**Benchtop three-axis dispensing robot for hot-melt glue**

**Who needs it, and why**
- Small electronics plants glue speakers, microphones and phone housings by hand. Their beads vary, and parts are scrapped.
- Dealers install the machine and repair it on site with hand tools.

**What it must do**
- Lay glue anywhere in a working space of 200 x 200 x 80 mm.
- Move at 400 mm/s in both level directions and 200 mm/s vertically.
- Return to a taught point within 0.05 mm.
- Carry 5 kg of work and fixture, up to 75 mm high.
- Carry 2.5 kg on the vertical axis, beyond its own dispensing head.
- Let the operator change a hot cartridge without tools.

**What it must fit**
- Standard 30 ml high-temperature cartridges: 25.4 mm outside, 22.6 mm bore, 115 mm long, ISO 594 Luer lock.
- Glue at 150 °C; shop air at 1 to 6 bar through 6 mm tube.
- Customers' fixtures, held by M4 screws at multiples of 20 mm.
- 220 V mains, 150 W in a normal working cycle.
- A bench space 450 mm wide, 550 mm deep and 550 mm high, with all movement and cables inside it.
- At most 35 kg, so that two people can lift it.

**Safety and surroundings**
- Indoors at 15 to 35 °C, two shifts a day. Glue will drip.
- An emergency stop takes power from axes and heat.
- The vertical axis must not drop when power fails.
- Electrical equipment to IEC 60204-1.

**Business**
- 300 machines a year, in the middle of the market. Cost matters, but a machine that loses its place costs us the dealer.
- We have a general metalworking shop with sheet, machining, welding and assembly. Regular suppliers offer castings, mouldings, extrusions, coatings, circuit boards and standard motion parts.

## Design

### What the glue path asks of each axis

I take 2 m/s² as the working acceleration, so an axis reaches 400 mm/s after 0.4² / (2 x 2) = 0.04 m. My mass estimates, to be weighed, are 1.5 kg for the table group, 1.9 kg for the sideways carriage with the vertical drive, and 1.9 kg for the vertical slide with its head.

- Front to back (Y): 1.5 + 5 = 6.5 kg, so 13 N.
- Sideways (X): 1.9 + 1.9 + 2.5 = 6.3 kg, so 12.6 N.
- Vertical (Z): 4.4 kg weighs 43 N and needs 9 N more to accelerate, so 52 N.

Friction comes on top. Air at 6 bar on the 22.6 mm bore pushes with 0.6 x π x 11.3² = 241 N, which the head must hold within itself.

### A moving table under a fixed bridge

A single column with an arm would leave the bench more open. But 62 N at the far end of the stroke, 234 mm from a 14 x 40 mm aluminium column 196 mm high, turns its top by 62 x 234 x 196 / (69,000 x 9,147) = 0.0045 rad. The head sinks 1 mm and rises again as it travels. Fifty times the stiffness would need a column about 52 mm thick.

A bridge that moves over a fixed table would spare the 5 kg its ride. However, its feet would need guides 268 mm apart that must not rack, and every cable of the bridge would travel another 200 mm.

So the table moves and the bridge stands on two columns. The 180 mm table sweeps 384 mm with its overrun, all but the rear 43 mm above the base. The nozzle reaches the whole table.

### Fast belts and steppers

A screw of 10 mm lead would turn at 2,400 rpm for 400 mm/s, where a stepper has little torque left. A 20-tooth pulley on a 2 mm pitch belt gives 40 mm a turn, so 600 rpm is enough without a gearbox. At 4,000 microsteps a turn, one step is 0.01 mm.

| Axis | Needed | Expected at full speed | Motor |
|---|---|---|---|
| Y | 13 N | 90 N | 57 mm |
| X | 12.6 N | 50 N | 42 mm |
| Z | 52 N | 62 N | 42 mm with brake; must be stronger |

X can't take the larger motor: its shaft lies 23 mm above the bridge's middle, so a 56.4 mm frame would reach 51.2 mm, and the roof's inside is at 48.8.

Y runs on two 12 mm rails with four short blocks. X has two 12 mm rails, 28 mm apart, with one long block each. The 43 N hang about 104 mm ahead of them, which loads each block with 43 x 104 / 28 = 160 N, a small part of its rating. Z has one preloaded 15 mm guide. Rubber buffers stand 2 mm beyond each stroke.

### A vertical axis that stays up

A belt lets the head fall when power fails. A balance spring can't suit both an empty slide and one with 2.5 kg more. A power-off brake of 0.5 N m on the motor holds 0.5 / 0.00637 = 78 N against 43 N, whatever is fitted.

### Stiffness where the bridge meets the base

Stopping a sideways move puts 6.3 N on each column. Even without help from the beam, a 14 mm column bends 0.025 mm; an 8 mm one would bend 0.13 mm. I choose 14.

The chassis is steel plate, faced to 12 mm. It weighs 296 x 302 x 12 x 7.85e-6 = 8.4 kg, which the mass limit allows, and steel is three times as stiff as aluminium. Rail seats, column pads and dowel holes are cut in one clamping, so they add little error; how square the columns and beam leave the machine is to be measured. Two steel side frames carry the chassis to the feet, and the sheet base carries little more than electrics.

### A hot head on a cool slide

An aluminium sleeve round the cartridge holds two 40 W heaters. I estimate 36 W to hold 150 °C. A 4 mm gap and two laminate rings separate the sleeve from the barrel; a 2 mm laminate pad separates the head from the slide.

The cartridge's Luer cone wedges in a brass seat, and air pressure drives it tighter. An air cap with an O-ring closes the top. A yoke with a hand knob presses the cap down through hooks that stand on the barrel, so the knob's force bypasses the plastic cartridge. To reload, the operator backs the knob off eight turns, swings the yoke forward and lifts cap and cartridge out together. A laminate grip, 3 mm thick, is glued round the cap's body, because bare aluminium gives its heat to the hand much faster.

### Drips, and shapes for 300 a year

Press tools and moulds would be spread over few parts, so housings are laser cut and bent, structural parts milled, and the head mostly turned. Sheet parts keep an inside bend radius of one thickness and open corners of 0.4 mm, which are welded and ground on the base shell.

The base shell and the cover over the Y guide are stainless 304, 1.5 mm thick, because glue lands there and is wiped off. The bridge and Z covers are painted 1.2 mm steel. Columns, beam and slides are milled from aluminium 6061 and anodised.

### Power, stop and moving lines

All axes at their ratings take 68 W, motor and driver losses 40 W, heaters 80 W and the rest 17 W: 205 W at most. A bought 240 W, 24 V supply covers this. The stop button releases two relays, which cut drives and heaters; it also sets the brake and vents the cartridge.

Behind the bridge, the Z cable, heater cable and air tube roll side by side in a loop of 48 mm radius, eight times the thickest line. The X motor and sensor cables and the fixed end of the Z cable run down inside ducts on the columns.

### Build and repair

The pan is wired on the bench. The chassis, with Y axis and bridge, is lowered onto the side frames and joined by four keyed plugs. Then come shell, Y cover, ducts and table, and last the Z unit and head. The X motor comes out through the rear lid with its pulley, and the guide stays untouched. The Y motor is reached only by lifting off the chassis.

### Check against the brief

- **Working space:** met, 200 x 200 x 80 mm. The nozzle works down to 6.5 mm above the table, so a 9 mm teaching pin would block the lowest 2.5 mm. The pin is 5.5 mm high: the nozzle passes 1 mm over it, and for teaching goes down 1 of the 2 mm that lie before the buffer.
- **Speeds:** to be tested on X and Y, missed on Z. Z has the thinnest margin, 62 N against 52 N before friction. Steppers are usually given half in reserve, and if this one stalls, the head falls. Z needs a stronger motor, for at least 1.5 x 52 = 78 N and friction on top; the hood must grow for it, and its weight and power have to be worked out.
- **Return within 0.05 mm:** missed as long as a lost step can go unseen; the return itself is to be tested. The motors have no encoders, so a lost step shows only at the next homing. That could cost us the dealer, so all three axes need encoders that stop the machine at a lost step. Z's cable has no free core and there is hardly room behind the motors, so wiring, room and price have to be worked out.
- **5 kg of work, 2.5 kg on Z:** the force budget allows the 5 kg; the 2.5 kg is missed until Z has its stronger motor, and Z at full speed is then to be tested. An added tool is screwed to two M4 threads in the right edge of the head's bracket; without them it would have to share the head's screws.
- **Work 75 mm high:** met; the raised nozzle is 86.5 mm above the table.
- **Cartridge change without tools:** met; how hot the cap gets in the hand, with its laminate grip, is to be tested. Because the operator has to turn the 150 °C cartridge out of the cap's hooks, a pair of heat-proof gloves must come with the machine; it isn't in the list of parts yet.
- **Cartridge, air and 150 °C:** the sizes fit; heat, sealing and the hot Luer tip, which alone takes the air's 241 N, are to be tested, and protection of the cartridge from overheating is missed. The 216 °C thermal fuse guards against fire. It opens above the cartridge's 180 °C rating, so only the controller protects the cartridge. A separate limiter with its own sensor must cut the heat and vent the air below 180 °C; it takes more cores in the head's cable, so the sensor's place, the cable and its plugs have to be worked out.
- **M4 fixtures:** missed for some. There are 30 holes on the 20 mm grid, but a fixture with screws 60 mm apart both ways finds no four of them. The free grid points must be tapped too.
- **150 W in a working cycle:** to be measured. Holding heat and standing losses take 36 + 40 + 17 = 93 W, which leaves 57 W for movement and the supply's own losses. Short peaks exceed 150 W.
- **Bench space:** met within 450 x 550 x 550 mm: about 395 mm wide with the moving cable loop, 470 deep with the coil of spare tube, and 480 high with the knob backed off.
- **Mass:** met, 28 kg against 35, which leaves 7 kg for the stronger motor, encoders and limiter.
- **Drips, two shifts and 15 to 35 °C:** to be tested. Under the cover, only the blocks' end wipers seal the Y guide.
- **Emergency stop and IEC 60204-1:** the circuit is provided; both are to be tested. The red stop button lacks the yellow background that the standard asks for, so a yellow plate must go under it.
- **No drop:** the closed brake holds 78 N against 43 N; how far the head sinks while the brake closes is to be tested.
- **Repair with hand tools:** met, though the Y motor is slow to reach, and a burnt-out heater takes a new sleeve because it is cemented in.
- **Middle-market cost:** not costed; parts and working hours have to be priced before release.

### Open points

The model that follows doesn't yet have Z's stronger motor, the encoders, the limiter, the further M4 holes, the stop button's yellow plate and the gloves.

- **They hold up release:** Z's reserve, lost steps, the overheated cartridge, the M4 holes, the yellow plate, the price and the test for burns at the cartridge change.

design.py (build123d, millimetres) builds the pieces and their assembly, and ends with product, the parts list, where each made piece names the folder of its shop programs. Its other words: bodies: what moves as one, the first standing still; joins: how the copies of a body hold; joints: a tree, each at 0 in the pose drawn; stops: copies that meet at the end of a range; couples: gears, screws, belts and cables; cables: drawn only; order: each copy with the way it comes from, and how far; show: about six seconds of the product at work; carries: the load of its use; yearly: how many are made in a year; spec: the ratings, loads, sizes and flows of such a product; drives: what moves each axis; tools: tool points with their payload. Part 1 of 5:

FILE: design.py
"""Benchtop three-axis hot-melt dispensing robot, 200 x 200 x 80."""

import math
from functools import cache
from typing import NamedTuple

from build123d import *


UP, DOWN, RIGHT, LEFT, BACK, FRONT = (0, 0, 1), (0, 0, -1), (1, 0, 0), (-1, 0, 0), (0, 1, 0), (0, -1, 0)
SIDES = (-1, 1)
CUT = Mode.SUBTRACT

# Metric threads
PITCH = {2.5: 0.45, 3: 0.5, 4: 0.7, 5: 0.8, 6: 1.0, 8: 1.25}
CLEARANCE = {2.5: 2.9, 3: 3.4, 4: 4.5, 5: 5.5, 6: 6.6}
COUNTERBORE = {2.5: 5, 3: 6, 4: 8, 5: 10, 6: 11}
CLINCH_HOLE = {3: 4.2, 4: 5.4}
DRILL_POINT = 118
LEAD_IN, TIGHT = 0.3, 0.02  # chamfer at the mouth of a fit; under size in the seats of pressed dowels
LOCATING_PIN, PIN_SEATED = (3, 12), 6.5  # in pairs, they square table, Z plate and head; the length that is pressed in
PIN_SLOT_PLAY, PIN_SLOT_RUN = 0.02, 1  # the second pin of each pair stands in a slot, this much wider and longer than the pin
EDGE_BREAK, BRUSH_BREAK = 0.3, 0.2  # on milled edges; on the cut edges of panels that are too large to tumble

# Sheet; every inside bend radius is one thickness
BASE_T, COVER_T, THIN_T = 1.5, 1.2, 1.0
SEAM = 0.4
COAT_GAP = 0.15

# Base
WIDTH, BASE_DEPTH = 300, 362
FOOT_D, FOOT_H, FOOT_Y = 30, 15, (72, 340)
DECK_Z, LIP_Z, SLOPE = 100, 47, 50
SLOPE_RUN = (DECK_Z - LIP_Z) / math.tan(math.radians(SLOPE))
SLOPE_LENGTH = math.hypot(SLOPE_RUN, DECK_Z - LIP_Z)
PAN_X, PAN_FRONT = 148.3, 3
PAN_FRONT_H, PAN_SIDE_H = 33, 55
FLOOR_Z = FOOT_H + BASE_T
SKIRT_SCREW_Y, SKIRT_SCREW_Z = (80, 195, 310), 58
DECK_SLOT, DECK_NOTCH_X = 50, 117.5
PANEL_HOLE = 16.2  # 16 mm panel switches
BUTTON_X, BUTTON_PITCH, BUTTON_RISE, BUTTON_COUNT = 14, 35, 38, 4
STOP_AT, USB_AT, PENDANT_AT, ROCKER_AT = (-109, 30), (-28, 27), (18.5, 27), (58.5, 28)  # x, z on the front strip
USB_CUT, USB_SCREWS = (15.5, 11), 30
DSUB_SCREWS, DSUB_CUT_H = {9: 25, 15: 33.3}, 11  # IEC 60807 shells E and A
ROCKER_CUT = (19.2, 12.9)
INLET_AT, INLET_CUT, INLET_SCREWS = (64, 47), (47.5, 27.5), 40  # IEC 60320 C14 module
FAN_AT, FAN_SIZE, FAN_T, FAN_SCREWS = (-62, 47), 50, 10, 40
IO_AT, HEAD_SOCKET_AT = (130, 45), (-132, 63)
VALVE_AT, VALVE_PORTS, VALVE_SCREWS = (-130, 36), 18, 14
VENT_W, VENT_PITCH, VENT_L, VENT_Y, VENT_X, VENT_COUNT = 3, 7, 40, 76, 42, 8
BOARD_SIZE, BOARD_R, BOARD_Y, BOARD_T, BOARD_HOLES, STANDOFF_H = (180, 72), 2, 76, 1.6, (85, 31), 8
BOARD_PLUGS = {
    "supply": (-75.5, 29), "Z power": (-65, 29), "Y power": (-55, 29), "X power": (-45, 29), "Z step": (12, 29), "Y step": (27, 29), "X step": (42, 29),
    "Z home": (-33.5, 29), "Y home": (-22, 29), "X home": (-10.5, 29), "X limit": (74, 29), "valve": (53.5, 29), "brake": (63, 29), "heater": (-83, 2), "IO": (83, 0),
    "stop": (-72, -29), "fan": (-63, -29), "USB": (-28, -8), "pendant": (28, -29), "mode": (58.5, -29), "buttons": (12.5, -29),
}
DRIVER_X, DRIVER_Y, DRIVER_SCREWS = (-66, -6, 54), 159, 79
SUPPLY_AT, SUPPLY_SIZE, SUPPLY_SCREWS = (-12.5, 253), (165, 99, 44), (78, 60)
EARTH_AT, SHELL_EARTH, LUG_T = [(84, 310), (96, 50)], (50, 80), 0.8  # x, y in the pan; y, z in the right skirt
LOOM_X, LOOM_Z, LOOM_BODY, LOOM_FRONT, LOOM_REAR, LOOM_GRIP = (122, 137.5), 36, (9.6, 22), 10, 14, 9  # where the axes' leads plug in
LOOM_WALL, LOOM_PLAY = 0.8, 0.2  # the socket's shroud, and the room all round the plug's nose
LOOM_PLATE_X, LOOM_PLATE_H, LOOM_SCREWS = (101.5, 146), 34, 20

# Chassis
PLATE_T, CHASSIS_Z, CHASSIS_X, CHASSIS_Y = 12, 89, 148, (58, 360)
SKIN, LAND_X, HOLD_DOWN_X = 1.5, (52, 96), 84  # faced off each side of 15 plate; two lands on top stay as rolled, and hold it on the mill
FRAME_X, FRAME_H, FRAME_LENGTH = 107, CHASSIS_Z - PLATE_T - FLOOR_Z, CHASSIS_Y[1] - CHASSIS_Y[0] - 4
FRAME_FRONT = (sum(CHASSIS_Y) - FRAME_LENGTH) / 2
FRAME_SCREW_Y = (72, 206, 340)
FRAME_WINDOW, FRAME_WINDOW_Y = (106, 34), (139, 273)
REST_D, REST_H, REST_X, REST_Y = 19, DECK_Z - BASE_T - CHASSIS_Z - SKIN, 62, (140, 250)  # under the deck's free edges
RISER_SLOT, RISER_AT = (14, 24), (124, 336)  # cable way under each duct

# Belt drive, the same on each axis: GT2, 20 teeth, 40 mm a turn; heights from the plate's face
TEETH, BELT_PITCH = 20, 2
PULLEY_R, FLANGE_R, FLANGE_T, PULLEY_HUB = 6.11, 8, 0.8, 5.5
BELT_LOW, BELT_W, BELT_T = 1.3, 10, 0.6  # the thickness is that of the belt's back, without its teeth
WHEEL_LOW, WHEEL_H = 0.3, 12
WHEEL_TOP = WHEEL_LOW + WHEEL_H
SET_SCREW_Z, KEY_WAY = -2.5, 2.5  # a hole from the plate's edge lets the key reach the set screws
BEARING_BORE, BEARING_D, BEARING_W, BEARING_TIGHT = 4, 9, 4, 0.012  # 684ZZ, pressed into the idler
PIN_D, PIN_PRESS, PIN_HEAD, PIN_SHOULDER, PIN_END = 6, 0.03, (8, 1.5), 5.4, 1.6
CLIP_GROOVE, CLIP_T = 3.2, 0.6  # DIN 6799
TENSIONER, TENSIONER_NOSE, TENSION_SCREWS, TENSION_TRAVEL = (40, 16, 8), 5.5, (14, 26), 4
TENSION_WELL = (10, 5)  # width and depth: the heads of the Y tension screws lie sunk between the belt's runs
CLAMP_W, CLAMP_LOW, CLAMP_SCREW_Z, CLAMP_SCREW_X = 7, 0.7, 13.2, 3.5
CLAMP_MID = PULLEY_R - CLAMP_W / 2
CLAMP, LONG_CLAMP = (22, 16, 8), (14, 25, 4)  # length, height, half pitch of the fixing screws
TOOTH_GROOVE, BELT_SQUEEZE, JAW_L, JAW_T = (1, 0.8), 0.1, 14, 2  # width and depth, for a tooth 1.1 wide and 0.75 high
FLAG_L, FLAG_FOOT, FLAG_HOLES, FLAG_LEG, LONG_FLAG_LEG = 20, 11, (6, 6), 10, 19
SENSOR_SCREWS, SENSOR_EAR, SENSOR_LEAD = (8, 16), 3, (14, 4.5)  # the lead dives into the plate this far along and across
LEAD_D, GROMMET, GROMMET_RIM = 5.5, (3.5, 5.9, 8), (7.5, 1)  # the lead's hole; bore, outside and length of the rubber sleeve in it
BUFFER_D, BUFFER_H, OVERRUN = 8, 4, 2
BUFFER_PAD = (20, 8)  # on X and Y, as high as the faces that strike it
NEMA17_SCREWS, NEMA17_PILOT, NEMA23_SCREWS, NEMA23_PILOT = 31, 22, 47.14, 38.1
RAIL_BORE_DEPTH, SHOULDER_H = 4.5, 1


class Guide(NamedTuple):
    rail_w: float
    rail_h: float
    pitch: float
    block_w: float
    block_l: float
    height: float
    gap: float
    screws: tuple  # along, across
    thread: float


MGN12C = Guide(12, 8, 25, 27, 34.7, 13, 3, (15, 20), 3.5)
MGN12H = Guide(12, 8, 25, 27, 45.4, 13, 3, (20, 20), 3.5)
MGN15H = Guide(15, 10, 40, 32, 58.8, 16, 4, (25, 25), 4)
SLIDE_T = 8  # saddle, carriage and Z slide

# Y axis
Y_TRAVEL, Y_MID, TABLE_Y = 200, 213, 194
Y_RAIL_X, Y_RAIL_L, Y_BLOCK_Y = 35, 275, 17.6
Y_IDLER, Y_MOTOR, Y_CLAMP = 85, 332, -4
Y_SENSOR_X, Y_SENSOR_Y = -14.5, Y_MID - Y_TRAVEL / 2 - FLAG_L / 2
Y_LEAD_HOLE = (Y_SENSOR_X - SENSOR_LEAD[1], Y_SENSOR_Y + SENSOR_LEAD[0])
Y_COVER_W, Y_COVER_Z, Y_COVER_Y, Y_COVER_LIP, Y_COVER_TAB = 108, 116, (64.5, 361.5), 6.2, 9.5
END_T, END_H, END_FOOT_X, END_SCREW_X = 8, 24, 48, 44.5
END_Y = (Y_COVER_Y[0] + BASE_T + END_T / 2, Y_COVER_Y[1] - BASE_T - END_T / 2)
COVER_SCREW_X, COVER_SCREW_Z = 30, 107.5
Y_BUFFER = (31.5, 105)
SADDLE_Z = CHASSIS_Z - SHOULDER_H + MGN12C.height
SADDLE, SADDLE_WAIST, SADDLE_CHANNEL, SADDLE_GROOVE = (134, 70, 16), (98, 66), 111, (42, 4)
CARRIER, CARRIER_T, TABLE, TABLE_T = 170, 6, 180, 8
TABLE_GRID, TABLE_SCREW_PITCH = 20, 80
SADDLE_SCREW_X, SADDLE_SCREW_Y, SPARE_SCREW_Y = 61, (-30, 30), (-10, 50)
ODD_HOLE, DATUM_AT = (-74, 60), (-85, 85)
DATUM_D, DATUM_H, DATUM_STEM = 5, 5.5, (4, 6)  # its point lies 1 under the nozzle's lowest working height, and 1 over its height at the buffer

# Columns and bridge
COLUMN_X, COLUMN_T, COLUMN_Y, COLUMN_TOP = 134, 14, (320, 360), 298
COLUMN_MID, COLUMN_SCREW_Y = sum(COLUMN_Y) / 2, 12
DUCT_X, DUCT_LAP, DUCT_SCREW_Z = 116, 12, 42
BRIDGE_Z, BRIDGE_H, BRIDGE_Y = 285, 100, (290, 385)
DUCT_MID = (DECK_Z + BRIDGE_Z - BRIDGE_H / 2) / 2
# The X axis has its own frame: x along the beam, y up from the bridge's middle, z toward the front from the belt's floor.
BEAM_FACE_Y, BEAM_T, BEAM_TOP = 326, 8, 45
BEAM_BOTTOM = -BRIDGE_H / 2 + COVER_T
PAD_Y, PAD_H, X_RAIL_Y, X_RAIL_L = (-29, 14), 12, (-20, 8), 250
BEAM_SCREWS, BEAM_DOWELS = [(-20, -1.5), (-4, -1.5)], [(-44, -4), (8, 2)]  # y, z in each end
BEAM_DOWEL, DOWEL_SEATED = (4, 12), 6
MOTOR_PLATE_X, MOTOR_PLATE_W, MOTOR_PLATE_T, MOTOR_PLATE_SUNK, MOTOR_PLATE_R = (76, 133.5), 43, 4, 3, 5
MOTOR_PLATE_SCREWS = [(84, 19), (84, 38)]
X_TRAVEL, X_BELT_Y, X_IDLER, X_MOTOR, X_SENSOR_Y = 200, 23, -126.5, 112.5, -36
X_CLAMP = -6.5  # it stays 2 or more off the wheels when the carriage meets a buffer
X_SENSOR_X = X_TRAVEL / 2 + FLAG_L / 2
X_LEAD_HOLE = (X_SENSOR_X - SENSOR_LEAD[0], X_SENSOR_Y - SENSOR_LEAD[1])
WINDOW, WINDOW_Y, STRIP_Y = 272, (-35, 39), (-23, 28)
STRIP_SCREW_X, STRIP_SCREW_Y = 131, (-12, 15)
BRIDGE_FACE = BEAM_FACE_Y - BRIDGE_Y[0]
POST_T, POST_Y, POST_SCREW_Y, POST_CHAMFER, X_BUFFER = 9, (-24, 19), (-19, -5), 5, (-12, 29)
HOUSING_SCREW_X = (-70, 0, 70)
LID_SCREW_X, LID_SCREW_BACK, LID_FLANGE = 104, 10, 20
LID_GLAND_AT, GLAND_HOLE = (-80, -15), 12.2
CARRIAGE_Z = PAD_H + MGN12H.height
CARRIAGE_W, CARRIAGE_Y, ARM_Y, ARM_H = 41, (-47, 38), [(-34, -24), (29.5, 38)], 7
ARM_SCREWS, ARM_PINS = ([(x, sum(arm) / 2) for x in xs for arm in ARM_Y] for xs in ((-1.5, 16.5), (-17,)))

# The Z axis has its own frame: y up from the plate's lower edge, z toward the front from its face.
Z_TRAVEL, Z_PLATE_Z, Z_PLATE_H, Z_PLATE_T = 80, 223, 213, 8
Z_TOP = 4  # the head stands this far under the top of its stroke
Z_RANGE = [Z_TOP - Z_TRAVEL - OVERRUN, Z_TOP + OVERRUN]  # at the lower buffer the nozzle is 4.5 above the table
Z_FACE_Y = BEAM_FACE_Y - CARRIAGE_Z - SLIDE_T - ARM_H - Z_PLATE_T
Z_COVER_W, Z_COVER_H, Z_COVER_FACE, Z_SLOT = 78, 215, 26, (42, 113)
Z_PLATE_X = Z_COVER_W / 2 - COVER_T - COAT_GAP
HOOD_Y, HOOD_DEPTH, GLAND_AT = 152, 92, (-22, 188)
BRAKE = (41, 32)  # diameter and length, on the rear of the Z motor
EYE_Y, EYE_H, EYE_D, EYE_W, EYE_SCREW, EYE_FOOT = 325, 7.8, (11, 15.4), 10, 13, 2.4  # lined P-clip, shut on the head's cable and tube
EYE_SPACER = (3.2, 6, 7)
Z_COVER_SCREW_Y, HOOD_SCREW_Y = (39, 89, 139), (168, 198)
Z_RAIL_X, Z_RAIL_Y, Z_RAIL_L, Z_BLOCK_Y = -14, 85, 150, 121
Z_BELT_X, Z_IDLER, Z_MOTOR, Z_CLAMP = 15, 11, 191, 123
Z_SENSOR = (-26, 176)
Z_LEAD_HOLE = (Z_SENSOR[0] - SENSOR_LEAD[1], Z_SENSOR[1] - SENSOR_LEAD[0])
Z_STOP, Z_STOP_X, Z_STOP_SCREWS, Z_DOG_Y = (9, 22, 13), 32.5, (12, 18.5), 120  # blocks beside the belt; their screws from the struck end
Z_STOP_Y = [Z_DOG_Y + end + s * (Z_STOP[1] / 2 + BUFFER_H) for s, end in zip(SIDES, Z_RANGE)]
Z_SLIDE_Z = MGN15H.height - SHOULDER_H
Z_SLIDE_X, Z_SLIDE_Y, Z_BOSS, Z_GROOVE_X = (-37, 37), (75, 173), (40, 29, 4), (11, 27)
BOSS_SCREWS = [(x, y) for x in (-12, 12) for y in (80, 98)]
TOOL_PLATE_T, HEAT_PAD_T = 6, 2

# Behind the bridge the air tube, the heater cable and the Z cable roll side by side in one loop, from an arm on the hood into a trough
TUBE_D, HEATER_CABLE_D, Z_CABLE_D, LANE_PITCH = 6, 5, 6, 5.7
LOOP_R, LOOP_LOW, LOOP_X, LOOP_DROP_X = 48, 230, 46, -32  # the bend is 8 diameters
TROUGH_X, TROUGH_W, TROUGH_WALLS, TROUGH_SCREWS = (-10, 102), 24.4, (26, 10), [(6, 20), (86, 20)]
LOOP_Y, LOOP_HIGH = BRIDGE_Y[1] + TROUGH_W / 2, LOOP_LOW + 2 * LOOP_R
TONGUE_W, TONGUE_END, STRAP, STRAP_X = TROUGH_W - 4 * COVER_T, 7, (4.8, 1), {"trough": -22, "arm": -11}
CABLE_ARM_Y, CABLE_ARM_Z, CABLE_ARM_SCREWS = (336, 366), (340, 374, 404), [(343, 395), (359, 395)]

# The head has its own frame: z up the barrel's axis from its lower face.
HEAD_Z = 242
BRACKET_W, BRACKET_Z, BRACKET_T = 83, (4.5, 94), 8
BRACKET_SCREW_X, BRACKET_SCREW_Z = 37.5, (11, 88)
TOOL_SCREW_Z = (30, 70)  # for an added tool, in the bracket's right edge
BRACKET_PINS = [(s * 24, 32) for s in SIDES]
BARREL_R, BARREL_FLAT, BARREL_SEAM, BARREL_TOP, BARREL_CHAMFER = 33.5, 31, 56.5, 111.5, (6, 10)
HEAD_Y = Z_FACE_Y - Z_SLIDE_Z - SLIDE_T - Z_BOSS[2] - TOOL_PLATE_T - HEAT_PAD_T - BRACKET_T - BARREL_FLAT
BARREL_BORE_R, BARREL_END_T, BARREL_HOLE_R, SPIGOT_R, SPIGOT_H = 25, 6, 13.25, 29, 3
LOWER_SCREW_Z, UPPER_SCREW_Z = (20, 44), (68, 86)
SLOT, SLOT_Z, SLOT_BREAK = (42, 11.5), 49.5, 0.7
LEAD_ANGLE, LEAD_Z, LEAD_HOLE = 150, 38, 6
RING_H, RING_RECESS = 8, 3
SLEEVE_R, SLEEVE_BORE_R, SLEEVE_FLOOR, SLEEVE_NECK_R = 21, 12.85, 3.6, 11  # takes a 30 ml cartridge
SLEEVE_Z = BARREL_END_T + RING_H - RING_RECESS
SLEEVE_GROWTH = 0.4  # the sleeve is screwed fast at its foot, and grows 0.3 toward the upper ring when hot
SLEEVE_H = BARREL_TOP - 2 * SLEEVE_Z - SLEEVE_GROWTH
SLEEVE_SCREW_R, SLEEVE_SCREW_ANGLES = 17.5, (45, 135, 225, 315)
KEY_PIN, KEY_HOLE, KEY_ANGLES = (4, 16), 4.1, (90, 270)  # they clock the sleeve, and hold it against the nozzle's spanner
SLEEVE_GROOVE, POCKET_R = (14.5, 78, 84), 17  # radius, from, to: lets the leads out of the pockets
HEATER, THERMISTOR, CUT_OUT = (4, 35), (3, 15), (5.9, 20)  # the cut-out with its lower lead folded back, in its sleeving
HEATER_ANGLES, THERMISTOR_ANGLE, CUT_OUT_ANGLE = (0, 180), 135, 90
SEAT_R, SEAT_Z, SEAT_TOP, SEAT_THREAD, SEAT_PINS = 14.75, (-11, -1), 7.6, (18, 1), 12.5
SEAT_SPIGOT, SEAT_WELL = 6.5, (12.5, 5.2)  # the spigot enters a Luer lock's collar, which hangs free in the well round it
NOZZLE_AF, NOZZLE_HEX_H, NOZZLE_CONE_H, NOZZLE_THREAD, NOZZLE_THREAD_L = 18, 8.5, 9, (8, 0.75), 7
PASSAGE_D, ORIFICE_D = 3, 0.6
LUER_TIP, LUER_MOUTH, LUER_L, LUER_TAPER, LUER_COLLAR = 3.97, 4.29, 7.5, 0.06, (7, 11, 2.1)  # ISO 594 cone; the collar's bore, outside and set-back
LUER_IN = 5.6  # tips of 3.925 to 4.027 wedge 0.8 lower to 0.9 higher; the cone alone carries the cartridge, which is free 1.5 down and 1 up
CARTRIDGE_R, CARTRIDGE_BORE_R, CARTRIDGE_H, CARTRIDGE_EAR = 12.7, 11.3, 115, (18.5, 26, 2, 10)  # ear: reach, width, thickness, corner
CARTRIDGE_Z, CARTRIDGE_CONE, CARTRIDGE_WALL = SEAT_TOP - LUER_IN, (10, 4.5), 1.5  # the floor's cone: its start and height
PISTON_Z, PISTON_H = 86.3, 14  # as filled with 30 ml
EAR_PIN, EAR_PIN_AT = (2, 12), (-13.4, 13.2)  # in the barrel's top: they hold the ears while the cap turns, and stop its hooks
CAP_TURN, CAP_R, CAP_FLAT, CAP_Z, CAP_T = 45, 28.5, 21, 118, 6
CAP_BODY, CAP_STUB, CAP_DIMPLE = (17, 145), (7.75, 157.5), (5.2, 4.5, 11)  # radius and top; the dimple's diameter, depth and countersink
CAP_PLUG, CAP_GROOVE, PORT_Z, AIR_D = (11.2, 106), (9.7, 108.5, 2.65), 135, 4
CAP_GRIP = (20, 12.5)  # radius; the hole through which the air fitting is screwed in
HOOK_X, HOOK_REBATE, HOOK_SPACER_T, HOOK_LIP, HOOK_SCREWS = 14.5, 19.5, 3, 2, (22.5, 11)
HOOK_H = CAP_Z - BARREL_TOP - HOOK_SPACER_T
YOKE_X, YOKE_T, YOKE_Z, YOKE_BAR, YOKE_CHAMFER = 46, 12, (96.5, 191), 21.5, 3
YOKE_WINDOW_X, YOKE_CHEEK_X, YOKE_CHEEK_H, YOKE_FILLET = 35, 34, 17, 5.5
PIVOT_Z, PIVOT_M, PIVOT_L, PIVOT_DOG = 104, 8, 16, (5.5, 4)  # ISO 4028 screws in the legs, their dog points in the barrel
KNOB_Z, KNOB_HUB, KNOB_STAR, KNOB_LOBES = 203, (20, 12), (30, 11), 6
JUNCTION, JUNCTION_Z, JUNCTION_BORE_Y, JUNCTION_HOLE_Z = (24.5, 27, 31), 56.5, 11, 8
JUNCTION_FRONT = BARREL_FLAT + BRACKET_T + 1 - JUNCTION[1]
JUNCTION_SCREW_Z = (63, 79)

# Air tube and its ties: the middle of each, the run of the bundle, and the way across it
TIE_W, TIE_T, TIE_SPAN, COIL_TIE_SPAN = 2.5, 1, 7.2, 14.4
TIES = [((-95.4, 233.8, 378.3), (-8, 5, 2.5), (-2.5, -1.5, -6)), ((-92.4, 252.8, 420), (7, 1, 7), (-3, -5.5, 3.5))]
COIL_TIE = ((-67.6, 439.4, 113.7), (5.7, 0, 8.2), (5.5, -12.5, -3.9))

# Where the frames lie
PAN_AT, DECK_AT, CHASSIS_AT = Pos(0, 0, FOOT_H), Pos(0, 0, DECK_Z), Pos(0, 0, CHASSIS_Z)
UPRIGHT = Rot(90, 0, 0)
X_AT = Pos(0, BEAM_FACE_Y, BRIDGE_Z) * UPRIGHT
Z_AT = Pos(0, Z_FACE_Y, Z_PLATE_Z) * UPRIGHT
HEAD_AT = Pos(0, HEAD_Y, HEAD_Z)
SADDLE_AT = Pos(0, TABLE_Y, SADDLE_Z)
CARRIER_AT = SADDLE_AT * Pos(0, 0, SADDLE[2])
TABLE_AT = CARRIER_AT * Pos(0, 0, CARRIER_T)
CARRIAGE_AT = X_AT * Pos(0, 0, CARRIAGE_Z)
Z_SLIDE_AT = Z_AT * Pos(0, 0, Z_SLIDE_Z)
BRACKET_AT = HEAD_AT * Pos(0, BARREL_FLAT + BRACKET_T, 0) * UPRIGHT
HEAT_PAD_AT = BRACKET_AT * Pos(0, 0, -HEAT_PAD_T)
TOOL_PLATE_AT = HEAT_PAD_AT * Pos(0, 0, -TOOL_PLATE_T)
CAP_AT = HEAD_AT * Pos(0, 0, CAP_Z) * Rot(0, 0, CAP_TURN)
YOKE_AT = HEAD_AT * Pos(0, 0, PIVOT_Z) * UPRIGHT
JUNCTION_AT = HEAD_AT * Pos(-(BRACKET_W + JUNCTION[0]) / 2, JUNCTION_FRONT + JUNCTION_BORE_Y, JUNCTION_Z)


# ---------------------------------------------------------------- features

class Holes(NamedTuple):
    """Like holes: their mouths, the way into the metal, and the depth at full diameter."""
    kind: str  # drilled, tapped or reamed
    d: float
    at: list
    along: tuple
    depth: float
    blind: bool = False
    head: tuple = (0, 0)  # counterbore: diameter, depth
    sink: float = 0  # diameter of a 90 degree countersink
    pitch: float = 0

    @property
    def core(self):
        """The drill's diameter."""
        return round(self.d - (0.1 if self.blind else 0.2), 1) if self.kind == "reamed" else round(self.d - self.pitch, 2 if self.d <= 3 else 1)

    @property
    def core_depth(self):
        return self.depth + self.blind * {"tapped": 3 * self.pitch, "reamed": 1}.get(self.kind, 0)

    def seats(self, lift=0.0):
        """Where a screw's head bears in each hole, z out of the metal."""
        way = Vector(self.along)
        return [Location(Plane(Vector(p) + way * (self.head[1] - lift), z_dir=-way)) for p in self.at]

    def exits(self):
        """The far end of each hole, z out of the metal."""
        way = Vector(self.along)
        return [Location(Plane(Vector(p) + way * self.depth, z_dir=way)) for p in self.at]


def drilled(d, at, along, depth, **more):
    return Holes("drilled", d, at, along, depth, **more)


def clear(m, at, along, depth, bore=0, broken=False):
    """Clearance holes for M screws, counterbored that deep; a counterbore that hands meet has its edge broken."""
    return drilled(CLEARANCE[m], at, along, depth, head=(COUNTERBORE[m], bore) if bore else (0, 0), sink=broken * (COUNTERBORE[m] + 2 * EDGE_BREAK))


def tapped(m, at, along, depth, pitch=0, **more):
    return Holes("tapped", m, at, along, depth, pitch=pitch or PITCH[m], **more)


def reamed(d, at, along, depth, **more):
    return Holes("reamed", d, at, along, depth, sink=round(d + 2 * LEAD_IN, 1), **more)


def on(z, points):
    return [(x, y, z) for x, y in points]


def pin_seats(at, along):
    """Blind holes into which locating pins are pressed."""
    return reamed(LOCATING_PIN[0] - TIGHT, at, along, PIN_SEATED + 0.5, blind=True)


class PinSlot(NamedTuple):
    """Close across the line of two pins and free along it, so their distance may scatter."""
    width: float
    mouth: Plane  # x along that line, z out of the metal
    depth: float
    blind: bool


def hole_and_slot(d, pins, along, depth, slot_depth=0):
    """For a pair of pins: the reamed hole that locates the piece, and the slot that clocks it, which is blind if it has a depth of its own."""
    first, second = map(Vector, pins)
    return reamed(d, pins[:1], along, depth), PinSlot(d + PIN_SLOT_PLAY, Plane(second, second - first, -Vector(along)), slot_depth or depth, slot_depth > 0)


def square(x, y, pitch_x, pitch_y):
    return [(x + i * pitch_x / 2, y + j * pitch_y / 2) for i in SIDES for j in SIDES]


def polar(r, angle, z=0):
    return (r * math.cos(math.radians(angle)), r * math.sin(math.radians(angle)), z)


def rail_holes(guide, length):
    count = int((length - 15) // guide.pitch) + 1
    return [(k - (count - 1) / 2) * guide.pitch for k in range(count)]


def rail_screws(guide, length):
    """The 12 mm rails take a screw in every second hole, counted from both ends."""
    holes = rail_holes(guide, length)
    return [u for k, u in enumerate(holes) if guide.pitch > 25 or min(k, len(holes) - 1 - k) % 2 == 0]


def half_section(points):
    with BuildSketch(Plane.XZ) as outline:
        Polygon(*points, align=None)
    return outline.sketch


def turned(points, mode=Mode.ADD):
    """Revolves a list of (radius, z) about Z."""
    return revolve(half_section(points), Axis.Z, mode=mode)


def block(xs, ys, zs, mode=Mode.ADD):
    """A box between two x, two y and two z."""
    with Locations((sum(xs) / 2, sum(ys) / 2, sum(zs) / 2)):
        Box(abs(xs[1] - xs[0]), abs(ys[1] - ys[0]), abs(zs[1] - zs[0]), mode=mode)


def rod(d, zs, at=(0, 0), mode=Mode.ADD):
    with Locations((*at, sum(zs) / 2)):
        Cylinder(d / 2, abs(zs[1] - zs[0]), mode=mode)


def hexagon(flats, zs, mode=Mode.ADD):
    with BuildSketch(Plane.XY.offset(zs[0])) as outline:
        RegularPolygon(flats / 2, 6, major_radius=False)
    extrude(outline.sketch, amount=zs[1] - zs[0], mode=mode)


def across(size):
    return (-size / 2, size / 2)


def cut_holes(groups):
    for holes in groups.values():
        r, core, end = holes.d / 2, holes.core / 2, -holes.core_depth
        rim = holes.head[0] / 2 or r
        mouth = [(holes.sink / 2, 0), (rim, rim - holes.sink / 2)] if holes.sink else [(rim, 0)]
        if holes.head[0]:
            mouth += [(rim, -holes.head[1]), (r, -holes.head[1])]
        floor = [(core, -holes.depth), (core, end)] if end < -holes.depth else []
        tip = end - holes.blind * core / math.tan(math.radians(DRILL_POINT / 2))
        with BuildPart(mode=Mode.PRIVATE) as cutter:
            turned([(0, 0), *mouth, (r, -holes.depth), *floor, (0, tip)])
        with Locations(*holes.seats(lift=holes.head[1])):
            add(cutter.part, mode=CUT)


def cut_slot(piece, slot):
    with BuildSketch(slot.mouth) as outline:
        SlotCenterToCenter(PIN_SLOT_RUN, slot.width)
    extrude(outline.sketch, amount=-slot.depth, mode=CUT)
    chamfer(piece.edges(Select.LAST).group_by(Axis(slot.mouth.origin, slot.mouth.z_dir))[-1], LEAD_IN)


def break_outline(plate):
    """On both faces of a milled plate."""
    lower, *_, upper = plate.faces().sort_by(Axis.Z)
    chamfer(lower.outer_wire().edges() + upper.outer_wire().edges(), EDGE_BREAK)


def brush_edges(panel, t):
    """Breaks both edges of a sheet's outline and openings, but for the short reliefs at its bends."""
    cuts = [face for face in panel.faces() if face.area < t * face.outer_wire().length / 2]
    chamfer([edge for face in cuts for edge in face.edges() if edge.length > 4 * t], BRUSH_BREAK)


def flange(corner, out, normal, span, length, t, wings=(0, 0), angle=90):
    """Folds a flange off a sheet whose outside looks along normal. corner: a point of the outer corner line, which
    lies toward out; span: the bend's ends along that line; wings: how far the flange reaches past them."""
    side = Vector(out).cross(Vector(normal))
    along = Vector(abs(side.X), abs(side.Y), abs(side.Z))
    sin, cos, back = math.sin(math.radians(angle)), math.cos(math.radians(angle)), 2 * t * math.tan(math.radians(angle / 2))
    root = [(-back + r * sin, r * cos - 2 * t) for r in (2 * t, t)]
    tip = [(x + (length - back) * cos, y - (length - back) * sin) for x, y in root]
    with BuildSketch(Plane(Vector(corner) + along * span[0], out, side)) as bend:
        with BuildLine():
            RadiusArc((-back, 0), root[0], 2 * t)
            Line(*root)
            RadiusArc((-back, -t), root[1], t)
            Line((-back, 0), (-back, -t))
        make_face()
    extrude(bend.sketch, amount=span[1] - span[0], dir=along)
    with BuildSketch(Plane(Vector(corner) + along * (span[0] - wings[0]), out, side)) as leaf:
        Polygon(root[1], tip[1], tip[0], root[0], align=None)
    extrude(leaf.sketch, amount=span[1] - span[0] + sum(wings), dir=along)


# ---------------------------------------------------------------- base

def front_strip(at, dx=0, dz=0):
    return (at[0] + dx, PAN_FRONT, at[1] + dz - FOOT_H)


def rear_wall(at, dx=0, dz=0):
    return (at[0] + dx, BASE_DEPTH, at[1] + dz - FOOT_H)


BOARD_SCREWS = [(i * BOARD_HOLES[0], j * BOARD_HOLES[1]) for i in (-1, 0, 1) for j in SIDES]
PAN_HOLES = {
    "feet": clear(6, [(s * FRAME_X, y, 0) for s in SIDES for y in FOOT_Y], UP, BASE_T),
    "frames": clear(5, [(s * FRAME_X, FRAME_SCREW_Y[1], 0) for s in SIDES], UP, BASE_T),
    "standoffs": drilled(CLINCH_HOLE[3], [(x, BOARD_Y + y, 0) for x, y in BOARD_SCREWS], UP, BASE_T),
    "drivers": drilled(CLINCH_HOLE[3], [(x, DRIVER_Y + s * DRIVER_SCREWS / 2, BASE_T) for x in DRIVER_X for s in SIDES], DOWN, BASE_T),
    "supply": clear(3, on(0, square(*SUPPLY_AT, *SUPPLY_SCREWS)), UP, BASE_T),
    "earth": drilled(4, on(0, EARTH_AT), UP, BASE_T),
    "left": drilled(CLINCH_HOLE[4], [(-PAN_X, y, SKIRT_SCREW_Z - FOOT_H) for y in SKIRT_SCREW_Y], RIGHT, BASE_T),
    "right": drilled(CLINCH_HOLE[4], [(PAN_X, y, SKIRT_SCREW_Z - FOOT_H) for y in SKIRT_SCREW_Y], LEFT, BASE_T),
    "stop": drilled(PANEL_HOLE, [front_strip(STOP_AT)], BACK, BASE_T),
    "usb": clear(3, [front_strip(USB_AT, s * USB_SCREWS / 2) for s in SIDES], BACK, BASE_T),
    "pendant": drilled(3.2, [front_strip(PENDANT_AT, s * DSUB_SCREWS[9] / 2) for s in SIDES], BACK, BASE_T),
    "io": drilled(3.2, [rear_wall(IO_AT, 0, s * DSUB_SCREWS[15] / 2) for s in SIDES], FRONT, BASE_T),
    "inlet": drilled(CLINCH_HOLE[3], [rear_wall(INLET_AT, 0, s * INLET_SCREWS / 2) for s in SIDES], FRONT, BASE_T),
    "fan": clear(3, [rear_wall(FAN_AT, *p) for p in square(0, 0, FAN_SCREWS, FAN_SCREWS)], FRONT, BASE_T),
    "head socket": drilled(12.2, [rear_wall(HEAD_SOCKET_AT)], FRONT, BASE_T),
    "ports": drilled(11, [rear_wall(VALVE_AT, 0, s * VALVE_PORTS / 2) for s in SIDES], FRONT, BASE_T),
    "valve": clear(3, [rear_wall(VALVE_AT, s * VALVE_SCREWS / 2) for s in SIDES], FRONT, BASE_T),
    "key way": drilled(KEY_WAY + 1, [rear_wall((0, CHASSIS_Z + SET_SCREW_Z))], FRONT, BASE_T),
}


@cache
def make_pan(brushed=True):
    """Floor, front strip, rear wall and two low sides of the base."""
    t, bend = BASE_T, 2 * BASE_T
    xs, ys = (-PAN_X + bend, PAN_X - bend), (PAN_FRONT + bend, BASE_DEPTH - bend)
    with BuildPart() as pan:
        block(xs, ys, (0, t))
        for s in SIDES:
            flange((s * PAN_X, 0, 0), (s, 0, 0), DOWN, ys, PAN_SIDE_H, t, (t - SEAM, t - SEAM))
        with BuildSketch(Plane.YZ) as rake:  # the sides pass under the slope
            y, z = PAN_FRONT + t, PAN_FRONT_H
            Polygon((y, z), (y + (PAN_SIDE_H - z) / math.tan(math.radians(SLOPE)), PAN_SIDE_H), (y, PAN_SIDE_H), align=None)
        extrude(rake.sketch, amount=PAN_X, both=True, mode=CUT)
        flange((0, PAN_FRONT, 0), FRONT, DOWN, xs, PAN_FRONT_H, t, (bend, bend))
        flange((0, BASE_DEPTH, 0), BACK, DOWN, xs, DECK_Z - t - FOOT_H, t, (bend, bend))
        with BuildSketch(Plane.XZ.offset(-BASE_DEPTH)) as corners:  # room for the shell's bends
            with Locations(*[(s * PAN_X, DECK_Z - t - FOOT_H) for s in SIDES]):
                Rectangle(2 * t, 2 * t, rotation=45)
        extrude(corners.sketch, amount=t, mode=CUT)
        with BuildSketch(Plane.XZ.offset(-PAN_FRONT)) as front:
            for (x, z), size in ((USB_AT, USB_CUT), (PENDANT_AT, (DSUB_SCREWS[9] - 6, DSUB_CUT_H)), (ROCKER_AT, ROCKER_CUT)):
                with Locations((x, z - FOOT_H)):
                    Rectangle(*size)
        extrude(front.sketch, amount=-t, mode=CUT)
        with BuildSketch(Plane.XZ.offset(-BASE_DEPTH)) as rear:
            for (x, z), size in ((INLET_AT, INLET_CUT), (IO_AT, (DSUB_CUT_H, DSUB_SCREWS[15] - 6))):
                with Locations((x, z - FOOT_H)):
                    Rectangle(*size)
            for k in range(-3, 4):  # fan grille
                with Locations((FAN_AT[0] + 6 * k, FAN_AT[1] - FOOT_H)):
                    SlotOverall(round(2 * math.sqrt(23**2 - (6 * k) ** 2)), 4, rotation=90)
        extrude(rear.sketch, amount=t, mode=CUT)
        with BuildSketch() as vents:
            with Locations(*[(s * VENT_X, VENT_Y) for s in SIDES]), GridLocations(VENT_PITCH, 0, VENT_COUNT, 1):
                SlotOverall(VENT_L, VENT_W, rotation=90)
        extrude(vents.sketch, amount=t, mode=CUT)
        if brushed:
            brush_edges(pan, t)
        cut_holes(PAN_HOLES)
    return pan.part


SLOPE_IN = (0, math.sin(math.radians(SLOPE)), -math.cos(math.radians(SLOPE)))
SHELL_HOLES = {
    "buttons": drilled(PANEL_HOLE, [(BUTTON_X + k * BUTTON_PITCH, -BUTTON_RISE * SLOPE_IN[2], LIP_Z - DECK_Z + BUTTON_RISE * SLOPE_IN[1]) for k in range(BUTTON_COUNT)], SLOPE_IN, BASE_T),
    "left": clear(4, [(-WIDTH / 2, y, SKIRT_SCREW_Z - DECK_Z) for y in SKIRT_SCREW_Y], RIGHT, BASE_T),
    "right": clear(4, [(WIDTH / 2, y, SKIRT_SCREW_Z - DECK_Z) for y in SKIRT_SCREW_Y], LEFT, BASE_T),
    "earth": drilled(4, [(WIDTH / 2, SHELL_EARTH[0], SHELL_EARTH[1] - DECK_Z)], LEFT, BASE_T),
}


@cache
def make_shell(brushed=True):
    """Deck, slope and skirts. Its slot and notches are open to the rear, so it draws off forward for service;
    its button lead and its earth wire are long enough to let it lie in front of the machine."""
    t, bend, skirt = BASE_T, 2 * BASE_T, DECK_Z - LIP_Z
    tan = math.tan(math.radians(SLOPE))
    xs, start, notch = across(WIDTH - 2 * bend), SLOPE_RUN + bend * math.tan(math.radians(SLOPE / 2)), COLUMN_Y[0] - SEAM
    behind = (t + SEAM) / SLOPE_IN[1]
    with BuildPart() as shell:
        block(xs, (start, BASE_DEPTH), (-t, 0))
        flange((0, SLOPE_RUN, 0), FRONT, UP, xs, SLOPE_LENGTH, t, (bend, bend), SLOPE)
        for s in SIDES:
            flange((s * WIDTH / 2, 0, 0), (s, 0, 0), UP, (start, notch), skirt, t)
            with BuildSketch(Plane.YZ.offset(s * (WIDTH - t) / 2)) as side:
                top = -bend - 1
                Polygon((behind, -skirt), (BASE_DEPTH, -skirt), (BASE_DEPTH, top), (SLOPE_RUN + top / tan + behind, top), align=None)
            extrude(side.sketch, amount=t / 2, both=True)
            block((s * DECK_NOTCH_X, s * WIDTH / 2), (notch, BASE_DEPTH), (-t, 0), CUT)
        block(across(2 * DECK_SLOT), (Y_COVER_Y[0] + t - SEAM, BASE_DEPTH), (-t, 0), CUT)
        if brushed:
            brush_edges(shell, t)
        cut_holes(SHELL_HOLES)
    return shell.part


SIDE_FRAME_HOLES = {
    "chassis": tapped(5, [(y, FRAME_H, PLATE_T / 2) for y in FRAME_SCREW_Y], FRONT, 10, blind=True),
    "pan": tapped(5, [(FRAME_SCREW_Y[1], 0, PLATE_T / 2)], BACK, 10, blind=True),
    "feet": tapped(6, [(y, 0, PLATE_T / 2) for y in FOOT_Y], BACK, 12, blind=True),
    "sockets": tapped(3, [(FRAME_FRONT, LOOM_Z - FLOOR_Z + s * LOOM_SCREWS / 2, PLATE_T / 2) for s in SIDES], RIGHT, 5, blind=True),
}


@cache
def make_side_frame(machined=True):
    """Carries the chassis on its milled top edge down to the feet; cables and cooling air pass its windows."""
    with BuildPart() as frame:
        with BuildSketch():
            with Locations((sum(CHASSIS_Y) / 2, (FRAME_H + SKIN) / 2)):
                RectangleRounded(FRAME_LENGTH, FRAME_H + SKIN, SKIN)
            with Locations(*[(y, FRAME_H / 2) for y in FRAME_WINDOW_Y]):
                RectangleRounded(*FRAME_WINDOW, 8, mode=CUT)
        extrude(amount=PLATE_T)
        if machined:
            block(CHASSIS_Y, (FRAME_H, FRAME_H + SKIN), (0, PLATE_T), CUT)
            cut_holes(SIDE_FRAME_HOLES)
    return frame.part


SOCKET_PLATE_HOLES = {"screws": clear(3, [(FRAME_X, s * LOOM_SCREWS / 2, 0) for s in SIDES], DOWN, BASE_T)}


@cache
def make_socket_plate():
    """On a side frame's front edge, under the front of the chassis: with the shell off, the leads of the axes are plugged in here."""
    with BuildPart() as plate:
        with BuildSketch():
            with Locations((sum(LOOM_PLATE_X) / 2, 0)):
                RectangleRounded(LOOM_PLATE_X[1] - LOOM_PLATE_X[0], LOOM_PLATE_H, 2)
            with Locations(*[(x, 0) for x in LOOM_X]):
                Rectangle(LOOM_BODY[0] + 0.2, LOOM_BODY[1] + 0.2, mode=CUT)
        extrude(amount=-BASE_T)
        cut_holes(SOCKET_PLATE_HOLES)
    return plate.part


CHASSIS_HOLES = {
    "hold-down": clear(5, [(s * HOLD_DOWN_X, y, SKIN) for s in SIDES for y in FRAME_SCREW_Y], DOWN, PLATE_T + SKIN),
    "frames": clear(5, [(s * FRAME_X, y, 0) for s in SIDES for y in FRAME_SCREW_Y], DOWN, PLATE_T),
    "columns": clear(6, [(s * (COLUMN_X + COLUMN_T / 2), COLUMN_MID + k * COLUMN_SCREW_Y, 0) for s in SIDES for k in SIDES], DOWN, PLATE_T),
    "dowels": reamed(5 - TIGHT, [(s * (COLUMN_X + COLUMN_T / 2), COLUMN_MID, 0) for s in SIDES], DOWN, 8.5, blind=True),
    "rails": tapped(3, [(s * Y_RAIL_X, Y_MID + u, -SHOULDER_H) for s in SIDES for u in rail_screws(MGN12C, Y_RAIL_L)], DOWN, 6, blind=True),
    "motor": tapped(4, on(0, square(0, Y_MOTOR, NEMA23_SCREWS, NEMA23_SCREWS)), DOWN, PLATE_T),
    "ends": clear(4, [(s * END_SCREW_X, y, 0) for s in SIDES for y in END_Y], DOWN, PLATE_T),
    "sensor": tapped(3, [(Y_SENSOR_X, Y_SENSOR_Y - u, 0) for u in SENSOR_SCREWS], DOWN, 6, blind=True),
    "lead": drilled(LEAD_D, on(0, [Y_LEAD_HOLE]), DOWN, PLATE_T),
    "key way": drilled(KEY_WAY, [(0, CHASSIS_Y[1], SET_SCREW_Z)], FRONT, CHASSIS_Y[1] - Y_MOTOR - NEMA23_PILOT / 2 + 1),
}
Y_TENSION_SLOTS = [(0, Y_IDLER + u) for u in TENSION_SCREWS]
Y_TENSION_WELL = ((0, Y_IDLER + sum(TENSION_SCREWS) / 2), TENSION_SCREWS[1] - TENSION_SCREWS[0] + TENSION_TRAVEL)
PILOT_PLAY = 0.1
Y_RAIL_SEATS = [((s * (Y_RAIL_X - MGN12C.rail_w / 2 - 0.5), s * (Y_RAIL_X + MGN12C.rail_w / 2)), CHASSIS_Y, (-SHOULDER_H, 0)) for s in SIDES]


@cache
def make_chassis(machined=True):
    """Bed of the Y axis and foundation of the columns, whose pads and dowel holes are cut in one clamping with the rail
    seats. Each rail lies against the outer wall of its seat."""
    with BuildPart() as chassis:
        with BuildSketch(Plane.XY.offset(SKIN)):
            with Locations((0, sum(CHASSIS_Y) / 2)):
                RectangleRounded(2 * CHASSIS_X, CHASSIS_Y[1] - CHASSIS_Y[0], 2)
            with Locations(*[(s * RISER_AT[0], RISER_AT[1]) for s in SIDES]):
                SlotOverall(RISER_SLOT[1], RISER_SLOT[0], rotation=90, mode=CUT)
            with Locations((0, Y_MOTOR)):
                Circle((NEMA23_PILOT + PILOT_PLAY) / 2 if machined else NEMA23_PILOT / 2 - 1, mode=CUT)
        extrude(amount=-PLATE_T - (SKIN if machined else 2 * SKIN))
        if machined:
            for xs in (across(2 * LAND_X[0]), *[(s * LAND_X[1], s * CHASSIS_X) for s in SIDES]):
                block(xs, CHASSIS_Y, (0, SKIN), CUT)
            for seat in Y_RAIL_SEATS:
                block(*seat, CUT)
            with BuildSketch():
                with Locations((0, Y_IDLER)):
                    SlotCenterToCenter(TENSION_TRAVEL, PIN_D + 0.6, rotation=90)
                with Locations(*Y_TENSION_SLOTS):
                    SlotCenterToCenter(TENSION_TRAVEL, CLEARANCE[4], rotation=90)
            extrude(amount=-PLATE_T, mode=CUT)
            with BuildSketch():
                with Locations(Y_TENSION_WELL[0]):
                    SlotCenterToCenter(Y_TENSION_WELL[1], TENSION_WELL[0], rotation=90)
            extrude(amount=-TENSION_WELL[1], mode=CUT)
            cut_holes(CHASSIS_HOLES)
    return chassis.part


@cache
def make_motion_board():
    with BuildPart() as board:
        with BuildSketch():
            RectangleRounded(*BOARD_SIZE, BOARD_R)
            with Locations(*BOARD_SCREWS):
                Circle(3.2 / 2, mode=CUT)
        extrude(amount=BOARD_T)
    return board.part


# ---------------------------------------------------------------- belt drive

SPACER_H = WHEEL_H - 2 * BEARING_W
SPACER_OUTSIDE, SPACER_BORE = [(PIN_SHOULDER / 2, 0), (PIN_SHOULDER / 2, SPACER_H)], BEARING_BORE + 0.1


@cache
def make_bearing_spacer():
    with BuildPart() as spacer:
        turned([*SPACER_OUTSIDE, (SPACER_BORE / 2, SPACER_H), (SPACER_BORE / 2, 0)])
    return spacer.part


PIN_GRIP = {"Y": PLATE_T + TENSIONER[2], "X": BEAM_T + TENSIONER[2], "Z": Z_PLATE_T}


def pin_outside(axis):
    """From the head to the tip, without the clip's groove."""
    low, r, journal, tip = -PIN_GRIP[axis], (PIN_D + PIN_PRESS) / 2, BEARING_BORE / 2, WHEEL_TOP + PIN_END
    return [(PIN_HEAD[0] / 2, low - PIN_HEAD[1]), (PIN_HEAD[0] / 2, low), (r, low), (r, -1.5), (PIN_SHOULDER / 2, -0.5), (PIN_SHOULDER / 2, WHEEL_LOW),
            (journal, WHEEL_LOW), (journal, tip - 0.3), (journal - 0.3, tip)]


@cache
def make_idler_pin(axis):
    outside = pin_outside(axis)
    with BuildPart() as pin:
        turned([(0, outside[0][1]), *outside, (0, outside[-1][1])])
        turned([(CLIP_GROOVE / 2, WHEEL_TOP), (PIN_D, WHEEL_TOP), (PIN_D, WHEEL_TOP + CLIP_T + 0.1), (CLIP_GROOVE / 2, WHEEL_TOP + CLIP_T + 0.1)], CUT)
    return pin.part


def tensioner_holes(slotted):
    screws = {} if slotted else {"screws": tapped(4, [(u, 0, 0) for u in TENSION_SCREWS], DOWN, TENSIONER[2])}
    return {"pin": reamed(PIN_D, [(0, 0, 0)], DOWN, TENSIONER[2]), **screws}


@cache
def make_tension_block(slotted=True):
    """Lies behind the plate; the idler's pin reaches through a slot. X is tensioned from the lid; the Y block is tapped,
    and is tensioned from above, under the Y cover."""
    length, width, height = TENSIONER
    with BuildPart() as tensioner:
        with BuildSketch():
            with Locations((length / 2 - TENSIONER_NOSE, 0)):
                RectangleRounded(length, width, 2)
            if slotted:
                with Locations(*[(u, 0) for u in TENSION_SCREWS]):
                    SlotCenterToCenter(TENSION_TRAVEL, CLEARANCE[4], mode=CUT)
        extrude(amount=-height)
        cut_holes(tensioner_holes(slotted))
    return tensioner.part

CLAMP_STEP, JAW_SEAT = BELT_LOW + BELT_W + 0.1, PULLEY_R + BELT_T - BELT_SQUEEZE


def clamp_holes(size):
    return {"fixing": tapped(3, [(s * size[2], CLAMP_MID, size[1]) for s in SIDES], DOWN, 7, blind=True),
            "jaw": tapped(2.5, [(s * CLAMP_SCREW_X, JAW_SEAT, CLAMP_SCREW_Z) for s in SIDES], FRONT, CLAMP_W + JAW_SEAT - PULLEY_R)}


def clamp_teeth(size):
    count = size[0] // BELT_PITCH + 1
    return [(k - (count - 1) / 2) * BELT_PITCH for k in range(count)]


@cache
def make_belt_clamp(size=CLAMP):
    """The jaw's seat lies under the belt's back, so the jaw squeezes the belt and wedges seven of its teeth in the grooves."""
    length, height, _ = size
    with BuildPart() as clamp:
        block(across(length), (PULLEY_R - CLAMP_W, JAW_SEAT), (CLAMP_LOW, height))
        block(across(length), (PULLEY_R, JAW_SEAT), (CLAMP_LOW, CLAMP_STEP), CUT)
        with BuildSketch(Plane.XZ.offset(-JAW_SEAT)):
            with Locations(*[(x, CLAMP_STEP / 2) for x in clamp_teeth(size)]):
                SlotOverall(CLAMP_STEP, TOOTH_GROOVE[0], rotation=90)
        extrude(amount=JAW_SEAT - PULLEY_R + TOOTH_GROOVE[1], mode=CUT)
        cut_holes(clamp_holes(size))
    return clamp.part


JAW_HOLES = {"screws": clear(2.5, [(s * CLAMP_SCREW_X, CLAMP_SCREW_Z, JAW_T) for s in SIDES], DOWN, JAW_T)}


@cache
def make_belt_jaw():
    with BuildPart() as jaw:
        with BuildSketch():
            with Locations((0, (CLAMP_LOW + CLAMP[1]) / 2)):
                RectangleRounded(JAW_L, CLAMP[1] - CLAMP_LOW, 1)
        extrude(amount=JAW_T)
        cut_holes(JAW_HOLES)
    return jaw.part


FLAG_SCREWS = [(s * FLAG_HOLES[0], FLAG_HOLES[1]) for s in SIDES]
FLAG_HOLE_SET = {"screws": clear(3, on(-THIN_T, FLAG_SCREWS), UP, THIN_T)}


@cache
def make_flag(leg=FLAG_LEG):
    """Its leg dips into the home sensor's slot."""
    with BuildPart() as flag:
        block(across(FLAG_L), (1.5 * THIN_T, FLAG_FOOT - THIN_T / 2), (-THIN_T, 0))
        flange((0, -THIN_T / 2, 0), FRONT, UP, across(FLAG_L), leg, THIN_T)
        cut_holes(FLAG_HOLE_SET)
    return flag.part


# ---------------------------------------------------------------- Y axis

END_X = Y_COVER_W / 2 - BASE_T - COAT_GAP
Y_END_HOLES = {
    "cover": tapped(3, [(s * COVER_SCREW_X, COVER_SCREW_Z - CHASSIS_Z, END_T / 2) for s in SIDES], DOWN, END_T),
    "left": tapped(4, [(-END_X, COVER_SCREW_Z - CHASSIS_Z, 0)], RIGHT, 8, blind=True),
    "right": tapped(4, [(END_X, COVER_SCREW_Z - CHASSIS_Z, 0)], LEFT, 8, blind=True),
    "chassis": tapped(4, [(s * END_SCREW_X, 0, 0) for s in SIDES], BACK, 9, blind=True),
}


@cache
def make_y_end_block():
    """Stands in the deck's slot, and carries the cover and a buffer."""
    shoulder = DECK_Z + SEAM - CHASSIS_Z
    with BuildPart() as end:
        with BuildSketch() as outline:
            with Locations((0, shoulder / 2)):
                Rectangle(2 * END_FOOT_X, shoulder)
            with Locations((0, (shoulder + END_H) / 2)):
                Rectangle(2 * END_X, END_H - shoulder)
            fillet([v for v in outline.vertices() if abs(abs(v.X) - END_FOOT_X) < 0.01 and v.Y > 1], 3)
        extrude(amount=END_T / 2, both=True)
        cut_holes(Y_END_HOLES)
    return end.part


Y_COVER_HOLES = {
    "front": clear(3, [(s * COVER_SCREW_X, Y_COVER_Y[0], COVER_SCREW_Z - Y_COVER_Z) for s in SIDES], BACK, BASE_T),
    "rear": clear(3, [(s * COVER_SCREW_X, Y_COVER_Y[1], COVER_SCREW_Z - Y_COVER_Z) for s in SIDES], FRONT, BASE_T),
    "left": clear(4, [(-Y_COVER_W / 2, y, COVER_SCREW_Z - Y_COVER_Z) for y in END_Y], RIGHT, BASE_T),
    "right": clear(4, [(Y_COVER_W / 2, y, COVER_SCREW_Z - Y_COVER_Z) for y in END_Y], LEFT, BASE_T),
}


@cache
def make_y_cover(brushed=True):
    """Sheds drips; the saddle passes under its lips."""
    t, bend, height = BASE_T, 2 * BASE_T, Y_COVER_Z - DECK_Z - SEAM
    xs, ys = across(Y_COVER_W - 2 * bend), (Y_COVER_Y[0] + bend, Y_COVER_Y[1] - bend)
    with BuildPart() as cover:
        block(xs, ys, (-t, 0))
        for s in SIDES:
            flange((s * Y_COVER_W / 2, 0, 0), (s, 0, 0), UP, ys, height, t, (t - SEAM, t - SEAM))
        block(across(Y_COVER_W), (Y_COVER_Y[0] + Y_COVER_TAB, Y_COVER_Y[1] - Y_COVER_TAB), (-height, -Y_COVER_LIP), CUT)
        for y, way in zip(Y_COVER_Y, (FRONT, BACK)):
            flange((0, y, 0), way, UP, xs, height, t, (bend, bend))
        if brushed:
            brush_edges(cover, t)
        cut_holes(Y_COVER_HOLES)
    return cover.part


Y_BLOCKS = [(s * Y_RAIL_X, k * Y_BLOCK_Y) for s in SIDES for k in SIDES]
TABLE_BOLTS = [(s * SADDLE_SCREW_X, y) for s in SIDES for y in SADDLE_SCREW_Y]
SPARE_BOLTS = [(s * SADDLE_SCREW_X, y) for s in SIDES for y in SPARE_SCREW_Y]
TABLE_PINS = [(s * SADDLE_SCREW_X, 0) for s in SIDES]
SADDLE_COVER_WAY = (across(SADDLE_CHANNEL), across(SADDLE[1]), (SLIDE_T, SADDLE[2]))
SADDLE_BELT_WAY = (across(SADDLE_GROOVE[0]), across(SADDLE[1]), (0, SADDLE_GROOVE[1]))
SADDLE_HOLES = {
    "blocks": clear(3, on(SLIDE_T, [p for x, y in Y_BLOCKS for p in square(x, y, *MGN12C.screws[::-1])]), DOWN, SLIDE_T, bore=3),
    "clamp": clear(3, [(CLAMP_MID, Y_CLAMP + s * CLAMP[2], SLIDE_T) for s in SIDES], DOWN, SLIDE_T - SADDLE_GROOVE[1]),
    "flag": tapped(3, [(Y_SENSOR_X + v, u, SLIDE_T) for u, v in FLAG_SCREWS], DOWN, SLIDE_T - SADDLE_GROOVE[1]),
    "table": tapped(5, on(SADDLE[2], TABLE_BOLTS), DOWN, 10, blind=True),
    "pins": pin_seats(on(SADDLE[2], TABLE_PINS), DOWN),
}


@cache
def make_saddle():
    with BuildPart() as saddle:
        with BuildSketch():
            Rectangle(*SADDLE[:2])
            with Locations(*[(0, s * (SADDLE_WAIST[1] / 2 + 10)) for s in SIDES]):
                RectangleRounded(SADDLE_WAIST[0], 20, 7, mode=CUT)
        extrude(amount=SADDLE[2])
        block(*SADDLE_COVER_WAY, CUT)
        block(*SADDLE_BELT_WAY, CUT)
        cut_holes(SADDLE_HOLES)
    return saddle.part


TABLE_SCREWS = [(i * TABLE_SCREW_PITCH, j * TABLE_SCREW_PITCH) for i in (-1, 0, 1) for j in (-1, 0, 1)]
FIXTURE_HOLES = [(s * i * TABLE_GRID, j * TABLE_GRID) for s in SIDES for i in (1, 2, 3) for j in range(-3, 4) if i == 1 or j % 2] + [ODD_HOLE]
CARRIER_PIN_HOLE, CARRIER_SLOT = hole_and_slot(LOCATING_PIN[0], on(0, TABLE_PINS), UP, CARRIER_T)
CARRIER_HOLES = {
    "table": tapped(4, on(CARRIER_T, TABLE_SCREWS), DOWN, CARRIER_T),
    "saddle": clear(5, on(CARRIER_T, TABLE_BOLTS + SPARE_BOLTS), DOWN, CARRIER_T),
    "locating pin": CARRIER_PIN_HOLE,
}
TABLE_HOLES = {
    "fixture": tapped(4, on(TABLE_T, FIXTURE_HOLES), DOWN, TABLE_T),
    "carrier": clear(4, on(TABLE_T, TABLE_SCREWS), DOWN, TABLE_T, bore=4.4, broken=True),
    "saddle": clear(5, on(TABLE_T, TABLE_BOLTS), DOWN, TABLE_T, bore=5.4, broken=True),
    "spare": clear(5, on(TABLE_T, SPARE_BOLTS), DOWN, TABLE_T, bore=5.4, broken=True),
    "datum": reamed(DATUM_STEM[0], on(TABLE_T, [DATUM_AT]), DOWN, TABLE_T),
}


@cache
def make_table_carrier():
    with BuildPart() as carrier:
        with BuildSketch():
            RectangleRounded(CARRIER, CARRIER, 1)
        extrude(amount=CARRIER_T)
        cut_holes(CARRIER_HOLES)
        cut_slot(carrier, CARRIER_SLOT)
    return carrier.part


@cache
def make_fixture_plate():
    with BuildPart() as table:
        with BuildSketch():
            RectangleRounded(TABLE, TABLE, 1)
        extrude(amount=TABLE_T)
        break_outline(table)
        cut_holes(TABLE_HOLES)
    return table.part


DATUM_STEM_R = (DATUM_STEM[0] + PIN_PRESS) / 2
DATUM_OUTSIDE = [(DATUM_STEM_R - 0.3, -DATUM_STEM[1]), (DATUM_STEM_R, 0.8 - DATUM_STEM[1]), (DATUM_STEM_R, 0), (DATUM_D / 2, 0), (DATUM_D / 2, DATUM_H - 4), (0.5, DATUM_H)]


@cache
def make_datum_pin():
    """The nozzle is taught to its point."""
    with BuildPart() as pin:
        turned([(0, -DATUM_STEM[1]), *DATUM_OUTSIDE, (0, DATUM_H)])
    return pin.part
